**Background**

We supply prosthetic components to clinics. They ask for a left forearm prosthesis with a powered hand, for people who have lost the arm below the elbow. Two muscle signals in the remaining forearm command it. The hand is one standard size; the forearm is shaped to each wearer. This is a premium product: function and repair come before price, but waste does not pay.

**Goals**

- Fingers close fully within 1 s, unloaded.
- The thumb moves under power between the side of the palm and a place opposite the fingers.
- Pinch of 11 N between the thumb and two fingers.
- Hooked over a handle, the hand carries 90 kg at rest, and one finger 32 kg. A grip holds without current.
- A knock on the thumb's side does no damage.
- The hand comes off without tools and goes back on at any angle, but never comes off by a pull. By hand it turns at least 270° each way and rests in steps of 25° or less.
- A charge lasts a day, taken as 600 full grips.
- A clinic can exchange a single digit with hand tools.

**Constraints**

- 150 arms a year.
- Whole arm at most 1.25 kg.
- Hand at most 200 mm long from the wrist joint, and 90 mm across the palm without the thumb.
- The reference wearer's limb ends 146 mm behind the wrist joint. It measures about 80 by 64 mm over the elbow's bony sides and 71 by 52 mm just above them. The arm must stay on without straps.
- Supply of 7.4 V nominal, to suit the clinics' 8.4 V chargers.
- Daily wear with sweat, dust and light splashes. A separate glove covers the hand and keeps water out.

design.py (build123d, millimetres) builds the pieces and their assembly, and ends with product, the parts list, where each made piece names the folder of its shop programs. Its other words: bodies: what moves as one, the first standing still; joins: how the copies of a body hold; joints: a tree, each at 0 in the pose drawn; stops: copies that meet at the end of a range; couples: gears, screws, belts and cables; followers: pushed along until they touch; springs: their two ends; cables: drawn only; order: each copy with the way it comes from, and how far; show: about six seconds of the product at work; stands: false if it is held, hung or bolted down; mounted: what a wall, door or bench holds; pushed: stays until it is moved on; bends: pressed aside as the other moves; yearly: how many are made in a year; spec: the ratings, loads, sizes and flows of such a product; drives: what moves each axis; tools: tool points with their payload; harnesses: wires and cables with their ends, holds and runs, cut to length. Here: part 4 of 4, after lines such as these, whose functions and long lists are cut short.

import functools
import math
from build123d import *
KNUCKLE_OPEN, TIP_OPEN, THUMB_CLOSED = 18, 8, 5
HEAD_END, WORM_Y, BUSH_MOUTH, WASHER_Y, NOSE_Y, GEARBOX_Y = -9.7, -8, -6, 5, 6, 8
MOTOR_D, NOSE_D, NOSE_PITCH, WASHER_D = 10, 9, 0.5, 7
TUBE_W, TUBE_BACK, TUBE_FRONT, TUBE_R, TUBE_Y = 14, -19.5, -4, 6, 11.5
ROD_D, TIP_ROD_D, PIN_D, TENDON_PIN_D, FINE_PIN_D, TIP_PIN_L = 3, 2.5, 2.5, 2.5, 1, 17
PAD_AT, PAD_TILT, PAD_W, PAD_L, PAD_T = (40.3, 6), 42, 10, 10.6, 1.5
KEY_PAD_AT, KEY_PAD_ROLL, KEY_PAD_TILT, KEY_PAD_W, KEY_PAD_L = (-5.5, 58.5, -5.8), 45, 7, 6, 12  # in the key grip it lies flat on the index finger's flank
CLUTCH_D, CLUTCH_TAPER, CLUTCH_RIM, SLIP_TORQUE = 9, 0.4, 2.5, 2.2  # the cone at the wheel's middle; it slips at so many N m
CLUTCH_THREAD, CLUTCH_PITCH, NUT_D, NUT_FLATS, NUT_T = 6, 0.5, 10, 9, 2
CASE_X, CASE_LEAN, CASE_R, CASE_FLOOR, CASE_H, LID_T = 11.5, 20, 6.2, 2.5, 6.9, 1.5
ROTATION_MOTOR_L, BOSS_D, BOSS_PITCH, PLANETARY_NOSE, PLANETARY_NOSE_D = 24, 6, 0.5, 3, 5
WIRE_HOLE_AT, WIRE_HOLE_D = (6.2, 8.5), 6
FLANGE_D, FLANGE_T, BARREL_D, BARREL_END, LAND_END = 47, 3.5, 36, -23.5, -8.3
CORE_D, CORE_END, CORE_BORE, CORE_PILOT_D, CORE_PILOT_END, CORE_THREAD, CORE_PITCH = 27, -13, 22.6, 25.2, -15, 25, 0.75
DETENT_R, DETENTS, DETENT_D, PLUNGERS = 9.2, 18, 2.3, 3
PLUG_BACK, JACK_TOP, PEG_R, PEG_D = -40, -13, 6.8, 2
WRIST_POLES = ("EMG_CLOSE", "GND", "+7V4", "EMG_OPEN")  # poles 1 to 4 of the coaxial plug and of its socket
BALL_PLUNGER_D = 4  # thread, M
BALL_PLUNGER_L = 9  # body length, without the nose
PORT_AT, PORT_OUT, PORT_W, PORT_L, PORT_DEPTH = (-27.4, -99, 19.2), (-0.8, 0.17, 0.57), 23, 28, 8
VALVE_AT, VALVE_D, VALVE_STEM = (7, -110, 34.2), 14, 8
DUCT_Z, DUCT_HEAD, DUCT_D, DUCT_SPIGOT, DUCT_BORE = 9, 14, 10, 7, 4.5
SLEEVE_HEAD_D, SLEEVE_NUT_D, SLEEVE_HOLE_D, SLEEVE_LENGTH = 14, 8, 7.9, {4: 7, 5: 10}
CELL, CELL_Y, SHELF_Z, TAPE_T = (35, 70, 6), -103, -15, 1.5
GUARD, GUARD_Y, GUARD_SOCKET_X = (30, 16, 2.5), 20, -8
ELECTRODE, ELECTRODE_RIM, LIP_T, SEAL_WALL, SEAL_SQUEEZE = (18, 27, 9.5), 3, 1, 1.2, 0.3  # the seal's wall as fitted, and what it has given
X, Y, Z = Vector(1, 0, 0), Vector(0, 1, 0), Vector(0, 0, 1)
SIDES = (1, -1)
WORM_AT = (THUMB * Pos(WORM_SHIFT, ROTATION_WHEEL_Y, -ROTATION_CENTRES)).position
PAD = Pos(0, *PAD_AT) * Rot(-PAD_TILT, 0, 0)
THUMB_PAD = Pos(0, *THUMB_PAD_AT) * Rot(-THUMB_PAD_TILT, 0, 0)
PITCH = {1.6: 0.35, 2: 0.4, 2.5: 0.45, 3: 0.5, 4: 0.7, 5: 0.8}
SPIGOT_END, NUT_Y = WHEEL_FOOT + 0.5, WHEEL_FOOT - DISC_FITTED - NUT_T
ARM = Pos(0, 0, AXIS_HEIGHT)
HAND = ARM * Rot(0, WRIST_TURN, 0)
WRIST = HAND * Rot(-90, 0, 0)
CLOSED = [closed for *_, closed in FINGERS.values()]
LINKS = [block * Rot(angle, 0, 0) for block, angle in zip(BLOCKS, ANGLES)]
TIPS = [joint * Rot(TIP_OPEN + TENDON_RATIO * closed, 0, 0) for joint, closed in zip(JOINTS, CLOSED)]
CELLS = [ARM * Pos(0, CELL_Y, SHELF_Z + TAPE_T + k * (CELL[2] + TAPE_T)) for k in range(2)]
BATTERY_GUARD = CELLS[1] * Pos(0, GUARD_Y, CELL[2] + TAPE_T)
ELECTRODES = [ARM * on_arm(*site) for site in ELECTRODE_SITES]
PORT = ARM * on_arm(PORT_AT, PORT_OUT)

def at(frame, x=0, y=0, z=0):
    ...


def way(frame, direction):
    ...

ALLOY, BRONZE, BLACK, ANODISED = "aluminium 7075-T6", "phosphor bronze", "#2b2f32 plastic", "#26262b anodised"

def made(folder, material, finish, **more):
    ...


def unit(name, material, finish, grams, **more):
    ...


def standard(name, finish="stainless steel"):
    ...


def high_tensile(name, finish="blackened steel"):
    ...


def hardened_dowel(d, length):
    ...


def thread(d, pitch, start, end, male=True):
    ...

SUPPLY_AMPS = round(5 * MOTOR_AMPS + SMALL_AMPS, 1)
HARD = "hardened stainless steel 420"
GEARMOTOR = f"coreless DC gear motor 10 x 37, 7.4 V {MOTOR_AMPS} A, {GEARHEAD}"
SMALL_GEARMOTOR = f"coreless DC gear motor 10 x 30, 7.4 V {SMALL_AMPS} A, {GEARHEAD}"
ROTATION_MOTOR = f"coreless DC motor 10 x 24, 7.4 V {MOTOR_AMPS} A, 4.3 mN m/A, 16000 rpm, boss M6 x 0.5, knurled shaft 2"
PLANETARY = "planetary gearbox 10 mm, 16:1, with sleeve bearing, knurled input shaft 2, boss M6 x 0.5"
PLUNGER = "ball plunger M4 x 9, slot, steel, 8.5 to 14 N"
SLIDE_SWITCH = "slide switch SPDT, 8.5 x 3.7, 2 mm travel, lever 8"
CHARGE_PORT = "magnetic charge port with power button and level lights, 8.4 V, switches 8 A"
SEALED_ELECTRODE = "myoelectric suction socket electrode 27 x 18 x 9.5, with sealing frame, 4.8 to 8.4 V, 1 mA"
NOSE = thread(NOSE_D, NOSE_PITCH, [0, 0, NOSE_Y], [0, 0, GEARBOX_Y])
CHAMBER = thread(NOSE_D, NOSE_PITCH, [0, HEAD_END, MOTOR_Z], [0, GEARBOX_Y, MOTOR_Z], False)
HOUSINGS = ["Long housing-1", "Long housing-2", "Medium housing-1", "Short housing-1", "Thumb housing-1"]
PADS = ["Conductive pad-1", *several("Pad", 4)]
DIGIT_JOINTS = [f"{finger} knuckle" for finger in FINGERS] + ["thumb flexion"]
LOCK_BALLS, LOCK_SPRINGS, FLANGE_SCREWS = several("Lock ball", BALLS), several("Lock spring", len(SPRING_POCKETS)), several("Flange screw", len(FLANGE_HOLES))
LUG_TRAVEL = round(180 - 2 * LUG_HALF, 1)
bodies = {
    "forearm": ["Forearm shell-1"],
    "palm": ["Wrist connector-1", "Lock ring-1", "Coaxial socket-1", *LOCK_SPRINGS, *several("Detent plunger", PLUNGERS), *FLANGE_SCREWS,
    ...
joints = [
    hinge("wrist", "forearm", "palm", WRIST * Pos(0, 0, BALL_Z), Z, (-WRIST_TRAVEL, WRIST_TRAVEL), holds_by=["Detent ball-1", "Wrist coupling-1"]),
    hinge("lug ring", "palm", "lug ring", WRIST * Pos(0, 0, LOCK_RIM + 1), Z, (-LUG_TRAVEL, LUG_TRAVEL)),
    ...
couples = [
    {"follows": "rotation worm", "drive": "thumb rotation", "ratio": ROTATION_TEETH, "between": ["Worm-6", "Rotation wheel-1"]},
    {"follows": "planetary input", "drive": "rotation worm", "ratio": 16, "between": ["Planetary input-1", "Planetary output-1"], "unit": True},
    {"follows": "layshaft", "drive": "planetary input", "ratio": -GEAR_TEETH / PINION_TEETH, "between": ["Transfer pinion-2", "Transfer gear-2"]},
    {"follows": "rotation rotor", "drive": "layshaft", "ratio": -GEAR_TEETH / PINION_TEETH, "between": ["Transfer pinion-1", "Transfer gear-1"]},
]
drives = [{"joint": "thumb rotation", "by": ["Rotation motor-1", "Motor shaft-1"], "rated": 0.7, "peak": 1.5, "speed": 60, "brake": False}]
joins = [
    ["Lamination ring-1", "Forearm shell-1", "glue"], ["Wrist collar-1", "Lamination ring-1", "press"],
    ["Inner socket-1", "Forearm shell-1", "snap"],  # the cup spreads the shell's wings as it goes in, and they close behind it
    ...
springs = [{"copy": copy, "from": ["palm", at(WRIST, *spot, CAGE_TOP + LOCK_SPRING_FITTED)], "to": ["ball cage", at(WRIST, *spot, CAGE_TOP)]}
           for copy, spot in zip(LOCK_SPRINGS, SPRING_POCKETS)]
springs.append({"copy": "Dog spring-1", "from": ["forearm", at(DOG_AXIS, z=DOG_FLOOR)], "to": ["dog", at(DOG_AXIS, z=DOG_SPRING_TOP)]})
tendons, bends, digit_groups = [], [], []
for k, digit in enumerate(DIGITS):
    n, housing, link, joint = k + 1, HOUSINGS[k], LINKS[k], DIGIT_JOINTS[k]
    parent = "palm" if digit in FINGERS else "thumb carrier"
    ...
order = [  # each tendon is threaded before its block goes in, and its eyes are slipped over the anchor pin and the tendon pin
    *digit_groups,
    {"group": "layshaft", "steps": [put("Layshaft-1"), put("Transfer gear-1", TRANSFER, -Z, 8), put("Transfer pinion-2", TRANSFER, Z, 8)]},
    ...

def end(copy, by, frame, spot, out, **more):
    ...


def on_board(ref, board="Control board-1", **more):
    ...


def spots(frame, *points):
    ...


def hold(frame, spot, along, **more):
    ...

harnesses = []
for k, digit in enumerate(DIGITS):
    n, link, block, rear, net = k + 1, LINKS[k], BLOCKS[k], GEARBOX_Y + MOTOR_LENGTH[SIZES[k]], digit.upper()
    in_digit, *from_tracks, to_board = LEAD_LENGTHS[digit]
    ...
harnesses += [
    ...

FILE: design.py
    {"name": "wrist", "after": FLANGE_SCREWS[-1],
     "ends": {"socket": end("Coaxial socket-1", "lead", WRIST, (0, 0, JACK_TOP), Z, pitch=1.3), "board": on_board("J1", fitted_in_place=True)},
     "runs": [{"via": ["socket", 64, *spots(HAND, (WIRE_HOLE_AT[0], 2, WIRE_HOLE_AT[1]), (8, 16, 9), (16, 29, 9)), "board"], "cover": "sleeve"}],
     "wires": [[name, f"socket.{WRIST_POLES.index(name) + 1}", f"board.{pin}", wire, amps] for pin, (name, wire, amps) in enumerate((
         ("+7V4", "AWG22 red PTFE", SUPPLY_AMPS), ("GND", "AWG22 black PTFE", SUPPLY_AMPS), ("EMG_CLOSE", "AWG26 white PTFE", 0.001), ("EMG_OPEN", "AWG26 yellow PTFE", 0.001)), 1)]},
    {"name": "cells", "after": "Battery guard-1",
     "ends": {**{f"cell{n + 1}": end(f"Cell-{n + 1}", "lead", place, (6, CELL[1] / 2, CELL[2] / 2), Y, pitch=2.5, row=[1, 0, 0]) for n, place in enumerate(CELLS)},
              "guard": end("Battery guard-1", "solder", BATTERY_GUARD, (6, GUARD[1] / 2, GUARD[2] / 2), Y, pitch=2, row=[1, 0, 0])},
     "runs": [["cell1", 35, *spots(CELLS[1], (6, CELL[1] / 2 + 10, 1), (6, CELL[1] / 2 + 3, 10)), "guard"],
              ["cell2", 25, *spots(CELLS[1], (6, CELL[1] / 2 + 7, 6), (6, CELL[1] / 2 + 2, 10)), "guard"]],
     "wires": [["CELL_MINUS", "cell1.2", "guard.1", "AWG22 black PTFE", SUPPLY_AMPS], ["HEAT_1", "cell1.3", "guard.2", "AWG28 white PTFE", 0.001],
               ["MID", "cell1.1", "guard.3", "AWG22 blue PTFE", SUPPLY_AMPS], ["MID", "cell2.2", "guard.4", "AWG22 blue PTFE", SUPPLY_AMPS],
               ["HEAT_2", "cell2.3", "guard.5", "AWG28 white PTFE", 0.001], ["CELL_PLUS", "cell2.1", "guard.6", "AWG22 red PTFE", SUPPLY_AMPS]]},
    {"name": "battery", "after": "Charge port-1",
     "ends": {"guard": end("Battery guard-1", "XT30", BATTERY_GUARD, (GUARD_SOCKET_X, -GUARD[1] / 2, GUARD[2] + 2), -Y, row=[1, 0, 0]),
              "port": end("Charge port-1", "lead", PORT, (0, 0, -PORT_DEPTH), -Z, pitch=2.5, row=way(PORT, Y)),
              "plug": on_board("J1", "Wrist board-1", keyed="by a label")},
     "runs": [{"via": ["guard", 60, *spots(ARM, (-8, -118, 4), (-13, -123, 8), (-13, -110, 11)), "port"], "cover": "twisted"},
              {"via": ["port", 120, *spots(ARM, (-5, -92, 16), (18, -88, 12), (14, -72, 14), (-8, -66, 12)), "plug"], "cover": "twisted"}],
     "wires": [["GND", "guard.1", "port.1", "AWG22 black PTFE", SUPPLY_AMPS], ["PACK", "guard.2", "port.2", "AWG22 red PTFE", SUPPLY_AMPS],
               ["+7V4", "port.3", "plug.2", "AWG22 red PTFE", SUPPLY_AMPS], ["GND", "port.4", "plug.1", "AWG22 black PTFE", SUPPLY_AMPS]]},
    *[{"name": f"{muscle} electrode", "after": "Electrode seal-2",  # long enough to be plugged outside the wrist
       "ends": {"electrode": end(f"Electrode-{n}", "lead", ELECTRODES[n - 1], (0, ELECTRODE[1] / 2, 7.6), Y, pitch=0.9, row=way(ELECTRODES[n - 1], X)),
                "plug": on_board(f"J{n + 1}", "Wrist board-1", keyed="by the signal wire's colour")},
       "holds": {"tape": hold(ARM, *tape, by="tape", on="Inner socket-1"),
                 "duct": hold(ARM, (VALVE_AT[0] + s * (DUCT_D / 2 + 1), -124, DUCT_Z), Y, by="tape", on="Air duct-1")},
       "runs": [{"via": ["electrode", 21, at(ELECTRODES[n - 1], 0, 22, 7), "tape", 28 - 4 * s, "duct", 140, *spots(ARM, *points), "plug"], "cover": "twisted"}],
       "wires": [[name, f"electrode.{pin}", f"plug.{pin}", f"AWG28 {colour} PTFE", 0.001] for pin, (name, colour) in enumerate((("SENSORS", "red"), ("GND", "black"), signal), 1)]}
      for n, s, muscle, signal, tape, points in (
          (1, 1, "flexor", ("EMG_CLOSE", "white"), ((13, -144.5, 14), (-0.1, 0.6, -0.8)), [(27, -112, 0), (19, -98, 19), (23, -84, -4), (14, -70, 16), (8, -58, 4)]),
          (2, -1, "extensor", ("EMG_OPEN", "yellow"), ((-9, -144.3, -5), (0.2, 0.55, 0.8)),
           [(-4, -112, 22), (-8, -96, 24), (-23, -84, 0), (-19, -70, -8), (-12, -62, 10), (0, -56, 12)]))],
]


def grip(fingers, rotation, flexion):
    """Degrees closed, from index to little finger, and the thumb's two angles."""
    return {**{joint: angle - closed for joint, angle, closed in zip(DIGIT_JOINTS, fingers, CLOSED)}, "thumb rotation": rotation, "thumb flexion": flexion - THUMB_CLOSED}


product = {
    "name": "Bionic hand with below-elbow forearm, left",
    "yearly": 150,
    "pieces": {
        "Forearm shell": made("forearm_shell", "PA12", "#141a1a paint"),
        "Inner socket": made("inner_socket", "PA12", "#b4bcc4 plastic"),
        "Air duct": made("air_duct", "acetal (POM)", "white plastic"),
        "Wrist board": made("wrist_board", "FR4", "green plastic"),
        "Wrist collar": made("wrist_collar", "acetal (POM)", "white plastic"),
        "Lamination ring": made("lamination_ring", ALLOY, ANODISED),
        "Wrist coupling": made("wrist_coupling", "stainless steel 420", "stainless steel"),
        "Wrist connector": made("wrist_connector", ALLOY, "aluminium", threads=thread(CORE_THREAD, CORE_PITCH, [0, 0, BARREL_END], [0, 0, CORE_PILOT_END - 1])),
        "Ball sleeve": made("ball_sleeve", "stainless steel 420", "stainless steel"),
        "Lock ring": made("lock_ring", "stainless steel 420", "stainless steel", threads=thread(CORE_THREAD, CORE_PITCH, [0, 0, BARREL_END], [0, 0, CORE_PILOT_END - 2], False)),
        "Ball cage": made("ball_cage", BRONZE, "bronze"),
        "Cam ring": made("cam_ring", "stainless steel 303", "stainless steel"),
        "Lug ring": made("lug_ring", BRONZE, "bronze"),
        "Lock spring": made("lock_spring", "stainless steel 304", "stainless steel"),
        "Coupling pin": made("coupling_pin", "stainless steel 420", "stainless steel"),
        "Dog spring": made("dog_spring", "stainless steel 304", "stainless steel"),
        "Wrist platform": made("wrist_platform", ALLOY, ANODISED, threads=thread(NOSE_D, NOSE_PITCH, *(at(Pos(WORM_AT), x) for x in (HEAD_END, BUSH_MOUTH + 1)), False)),
        "Palm frame": made("palm_frame", ALLOY, ANODISED),
        "Palm strut": made("palm_strut", ALLOY, ANODISED),
        "Upper mount": made("upper_mount", ALLOY, ANODISED),
        "Control board": made("control_board", "FR4", "green plastic"),
        "Palm cover": made("palm_cover", "PA12", BLACK),
        "Back cover": made("back_cover", "PA12", BLACK),
        "Thumb carrier": made("thumb_carrier", ALLOY, ANODISED, threads=thread(CLUTCH_THREAD, CLUTCH_PITCH, [0, NUT_Y, 0], [0, SPIGOT_END - 1, 0])),
        "Clutch cone": made("clutch_cone", "stainless steel 303", "stainless steel"),
        "Clutch nut": made("clutch_nut", "stainless steel 303", "stainless steel", threads=thread(CLUTCH_THREAD, CLUTCH_PITCH, [0, 0, 0], [0, 0, NUT_T], False)),
        "Rotation wheel": made("rotation_wheel", BRONZE, "bronze"),
        "Transfer case": made("transfer_case", ALLOY, "aluminium"),
        "Transfer lid": made("transfer_lid", BRONZE, "bronze"),
        "Transfer pinion": made("transfer_pinion", "stainless steel 303", "stainless steel"),
        "Layshaft": made("layshaft", "stainless steel 303", "stainless steel"),
        "Transfer gear": made("transfer_gear", "brass C360", "brass"),
        "Knuckle block": made("knuckle_block", ALLOY, "aluminium"),
        "Thumb block": made("thumb_block", ALLOY, "aluminium"),
        "Thumb shroud": made("thumb_shroud", "PA12", BLACK),
        "Fixed wheel": made("fixed_wheel", BRONZE, "bronze"),
        "Anchor pin": made("anchor_pin", "stainless steel 420", "stainless steel"),
        "Track liner": made("track_liner", "phenolic laminate", "brown plastic"),
        "Contact track": made("contact_track", BRONZE, "gold"),
        "Contact shoe": made("contact_shoe", "phenolic laminate", "brown plastic"),
        "Contact leaf": made("contact_leaf", BRONZE, "gold", flexible=True),
        "Long housing": made("housing_6", ALLOY, ANODISED, threads=CHAMBER),
        "Medium housing": made("housing_5", ALLOY, ANODISED, threads=CHAMBER),
        "Short housing": made("housing_2", ALLOY, ANODISED, threads=CHAMBER),
        "Thumb housing": made("thumb_housing", ALLOY, ANODISED, threads=CHAMBER),
        "End bush": made("end_bush", BRONZE, "bronze", threads=thread(NOSE_D, NOSE_PITCH, [0, 0, HEAD_END], [0, 0, BUSH_MOUTH])),
        "Worm": made("worm", "stainless steel 420", "stainless steel"),
        "Thrust washer": made("thrust_washer", BRONZE, "bronze"),
        "Tendon roller": made("tendon_roller", "stainless steel 303", "stainless steel"),
        "Fingertip": made("fingertip", "PA12", BLACK),
        "Thumb tip": made("thumb_tip", "PA12", BLACK),
        "Pad": made("pad", "rubber NBR", "#4a5058 rubber"),
        "Key pad": made("key_pad", "rubber NBR", "#2b2f32 rubber"),
        "Conductive pad": made("pad", "rubber NBR", "#d8d8d2 rubber"),
        "Spring insert": made("spring_insert", "acetal (POM)", "black plastic"),
        "Return spring": made("return_spring", "stainless steel 304", "stainless steel"),
        "Gearmotor": unit(GEARMOTOR, "steel", "steel", 13, threads=NOSE),
        "Gearmotor shaft": unit(GEARMOTOR, "hardened steel", "steel", 1),
        "Small gearmotor": unit(SMALL_GEARMOTOR, "steel", "steel", 10.5, threads=NOSE),
        "Small gearmotor shaft": unit(SMALL_GEARMOTOR, "hardened steel", "steel", 1),
        "Rotation motor": unit(ROTATION_MOTOR, "steel", "steel", 8.6, threads=thread(BOSS_D, BOSS_PITCH, [0, 0, 0], [0, 0, CASE_FLOOR - 0.1])),
        "Motor shaft": unit(ROTATION_MOTOR, "hardened steel", "steel", 0.2),
        "Planetary head": unit(PLANETARY, "steel", "steel", 8, threads=thread(BOSS_D, BOSS_PITCH, [0, 0, CASE_X - WORM_AT.X], [0, 0, CASE_X - WORM_AT.X + CASE_FLOOR - 0.1])),
        "Planetary input": unit(PLANETARY, "hardened steel", "steel", 0.6),
        "Planetary output": unit(PLANETARY, "hardened steel", "steel", 1),
        "Lower bush": unit("miniature flanged sintered bush 5 x 8 x 4, flange 11 x 1", "sintered bronze SINT-A50, oil-soaked", "bronze", 1.1),
        "Clutch spring": unit("disc spring DIN 2093 A 12.5, 12.5 x 6.2 x 0.7", "spring steel", "blackened steel", 0.51),
        "Tendon guide": unit("ceramic thread guide 3.2 x 2.4 x 4, polished", "alumina ceramic", "white ceramic", 0.05),
        "Layshaft bush": unit("miniature sintered bush 2 x 4 x 2.5", "sintered bronze SINT-A50, oil-soaked", "bronze", 0.16),
        "Upper bush": unit("flanged plain bush 6 x 8 x 4, flange 12, plastic", "filled pa6 with solid lubricant", "dark grey plastic", 0.22),
        "Detent plunger": unit(PLUNGER, "mild steel", "blackened steel", 0.67, threads=thread(BALL_PLUNGER_D, PITCH[BALL_PLUNGER_D], [0, 0, -BALL_PLUNGER_L], [0, 0, 0])),
        "Detent ball": unit(PLUNGER, "hardened steel", "hardened steel", 0.064),
        "Plug ring": unit("round wire snap ring DIN 7993 A8, on a shaft 8, wire 0.8", "spring steel", "steel", 0.09, flexible=True),
        "Coaxial plug": unit("coaxial wrist plug, 4 poles, turning contacts 8 A, with locating peg and solder pins", "PBT", "black plastic", 6),
        "Coaxial socket": unit("coaxial wrist socket, 4 poles, turning contacts 8 A, with leads", "PBT", "black plastic", 3),
        "Cell": unit("lithium polymer pouch cell 603570, 3.7 V, 1300 mAh, 6.5 A, with thermistor and leads", "foil pouch, lithium polymer", "silver foil", 28),
        "Battery guard": unit("2S lithium protection board (BMS) 30 x 16, 8 A, with balancer, two thermistor inputs, slow fuse 5 A and XT30 socket", "FR4", "green plastic", 4),
        "Guard pad": unit("double-sided foam tape 32 x 20 x 1.5", "foam", "black fabric", 0.2),
        "Cell tape": unit("self-adhesive hook-and-loop tape 25 x 50", "fabric", "black fabric", 1),
        "Electrode": unit(SEALED_ELECTRODE, "resin", "grey plastic", 4.5),
        "Electrode seal": unit(SEALED_ELECTRODE, "silicone", "grey rubber", 1.2),
        "Charge port": unit(CHARGE_PORT, "ABS", "#8d8672 plastic", 4),
        "Port button": unit(CHARGE_PORT, "ABS", "#33352a plastic", 1),
        "Air valve": unit("socket expulsion valve 13, one-way, stem 8 with seal", "ABS", "#deded6 plastic", 1.5),
        "End switch": unit("Hall switch, flat 4 x 3 x 1.5, 3.3 V, unipolar, trips at 12 to 20 mT, open drain, with leads", "epoxy", "black plastic", 0.1),
        "Power switch": unit(SLIDE_SWITCH, "zinc steel", "zinc steel", 0.24),
        "Power lever": unit(SLIDE_SWITCH, "pom", "black plastic", 0.04),
        "Small sleeve nut": unit("closed sleeve nut M4, head 14 x 1, barrel 8 x 7", "stainless steel", "stainless steel", 3,
                                 threads=thread(4, PITCH[4], [0, 0, 0], [0, 0, SLEEVE_LENGTH[4]], False)),
        "Large sleeve nut": unit("closed sleeve nut M5, head 14 x 1, barrel 8 x 10", "stainless steel", "stainless steel", 3.4,
                                 threads=thread(5, PITCH[5], [0, 0, 0], [0, 0, SLEEVE_LENGTH[5]], False)),
        "Lead grommet": unit("silicone sleeve grommet 2 x 1.4 x 6", "silicone", "black rubber", 0.01),
        "Thumb grommet": unit("silicone sleeve grommet 3.5 x 2.7 x 7", "silicone", "black rubber", 0.03),
        "Wrist grommet": unit("silicone sleeve grommet 6 x 5 x 6", "silicone", "black rubber", 0.06),
        "Magnet": standard("MAGNET 3x2"),
        "Lock ball": standard("BALL 4"),
        "Socket screw": standard("ISO7380 M4x8"),
        "Nylon screw": {"bought": "ISO7380 M5x10", "material": "PA6", "finish": "#d9d8c8 plastic"},
        "Flange screw": high_tensile("ISO7380 M2.5x8"),
        "Strut screw": high_tensile("ISO7380 M3x10"),
        "Back screw": standard("ISO7380 M2.5x8", "blackened steel"),
        "Cover screw": standard("ISO7380 M3x8"),
        "Thumb screw": high_tensile("ISO7380 M3x10"),
        "Finger screw": high_tensile("ISO7380 M3x20", "zinc steel"),
        "Platform screw": high_tensile("ISO10642 M3x10"),
        "Coupling screw": high_tensile("ISO10642 M2.5x8"),
        "Case screw": standard("ISO10642 M2.5x8"),
        "Shroud screw": standard("ISO10642 M2x6"),
        "Board screw": standard("ISO4762 M2x5"),
        "Edge screw": standard("ISO4762 M2x8"),
        "Mount screw": high_tensile("ISO4762 M2x8"),
        "Lid screw": standard("ISO4762 M1.6x5"),
        "Knuckle rod": hardened_dowel(ROD_D, TUBE_W),
        "Tip rod": unit("pin 2.5 x 17, one end knurled", HARD, "stainless steel", 0.65),
        "Thumb tip rod": unit("pin 2.5 x 15, one end knurled", HARD, "stainless steel", 0.57),
        "Wheel pin": hardened_dowel(PIN_D, TUBE_W),
        "Tendon pin": unit("pin 2.5 x 17, one end knurled", HARD, "stainless steel", 0.65),
        "Thumb tip pin": standard("ISO2338 1x14"),
        "Hook pin": standard("ISO2338 1x12"),
        "Roller pin": hardened_dowel(FINE_PIN_D, 10),
        "Insert pin": standard("ISO2338 1x10"),
    },
    "bodies": bodies,
    "joins": joins,
    "joints": joints,
    "couples": couples,
    "drives": drives,
    "stops": [{"joint": "lug ring", "at": s * LUG_TRAVEL, "between": ["Lug ring-1", "Cam ring-1"]} for s in SIDES],
    "followers": [*[{"joint": f"detent {n + 1}", "between": [f"Detent ball-{n + 1}", "Wrist coupling-1"], "toward": -1} for n in range(PLUNGERS)],
                  {"joint": "lug ring", "between": ["Lug ring-1", "Coupling pin-1"], "pushed": True},
                  {"joint": "ball cage", "between": ["Ball cage-1", "Cam ring-1"], "toward": -1},
                  *[{"joint": f"ball {n + 1}", "between": [copy, "Lock ring-1"], "toward": 1} for n, copy in enumerate(LOCK_BALLS)]],
    "springs": springs,
    "bends": bends,
    # Rails: PACK from two cells in series (6 to 8.4 V, 2.6 A, 5.5 A peak), through the battery guard, which balances them, reads their thermistors and holds the 5 A fuse;
    #   +7V4, switched by the charge port, to the wrist board and through the coaxial contacts to J1 and F1; SENSORS for the electrodes, behind the wrist board's 0.1 A fuse;
    #   VM behind the hand's own switch (Q1), which cuts all drives, measured by the controller; +3V3 from U5 (150 mA) for controller, radio and end switches.
    # Motors, limited to 1 A, the little finger's to 0.5: index U2 J2, middle U2 J3, ring U3 J4, little U3 J5, thumb U4 J6, each by its "supply", tracks, leaves and "motor leads";
    #   rotation U4 J7 by "rotation motor". Sensors: end switches on J8; flexor and extensor electrodes on J1, by "wrist". No brakes or encoders: the worms hold.
    "cables": tendons,
    "harnesses": harnesses,
    "order": order,
    # The rated 90 kg hang on a handle in the hooked fingers. No motor lifts them; what they ask of each knuckle stands under the loads.
    # What the motors carry is what a pinch of 11 N holds by friction.
    "tools": [*[{"on": PADS[k], "at": at(TIPS[k] * PAD, z=PAD_T), "payload_kg": 0.65} for k in range(2)],
              {"on": PADS[4], "at": at(LINKS[4] * THUMB_PAD, z=PAD_T), "payload_kg": 0.65},
              {"on": "Palm frame-1", "at": at(HAND, 0, 75, 19), "payload_kg": 90}],

    "show": [
        {"move": {**grip((0, 0, 0, 0), 90, 0), "wrist": 0}, "seconds": 1.5},
        {"move": grip((48, 49, 20, 20), 90, 9), "seconds": 0.8},  # three-finger pinch
        {"move": grip((0, 0, 0, 0), 90, 0), "seconds": 0.6},
        {"move": grip((0, 0, 0, 0), KEY_PAD_ROLL, 0), "seconds": 0.5},
        {"move": grip((52, 60, 60, 60), KEY_PAD_ROLL, 0), "seconds": 0.6},
        {"move": grip((52, 60, 60, 60), KEY_PAD_ROLL, 57), "seconds": 0.5},  # key grip
        {"move": grip((0, 0, 0, 0), 30, 0), "seconds": 0.8},
        {"move": grip((85, 88, 88, 88), 30, 55), "seconds": 0.8},  # fist
        {"move": {**grip((0, 88, 88, 88), 30, 55), "wrist": 60}, "seconds": 0.8},  # pointing
        {"move": {**grip(CLOSED, 0, THUMB_CLOSED), "wrist": 0}, "seconds": 0.8},
    ],
    "stands": False,
    "mounted": ["Inner socket-1"],
    "spec": {"grams": 1050, "volts": 7.4,
             "loads": [{"on": "Long housing-2", "newtons": 314, "way": way(LINKS[1], -Z), "at": at(LINKS[1], 0, 18, TUBE_FRONT)},  # 32 kg on one finger: 590 N in the mesh
                       *[{"on": housing, "newtons": 221, "way": way(link, -Z), "at": at(link, 0, 18, TUBE_FRONT)}  # the others' shares of 90 kg
                         for housing, link in zip(HOUSINGS[:4], LINKS) if housing != "Long housing-2"],
                       {"joint": "thumb rotation", "newton_metres": SLIP_TORQUE},  # a push on the thumb's side, until the clutch gives
                       {"joint": "wrist", "newtons": 883}]},  # 90 kg on the hand
}
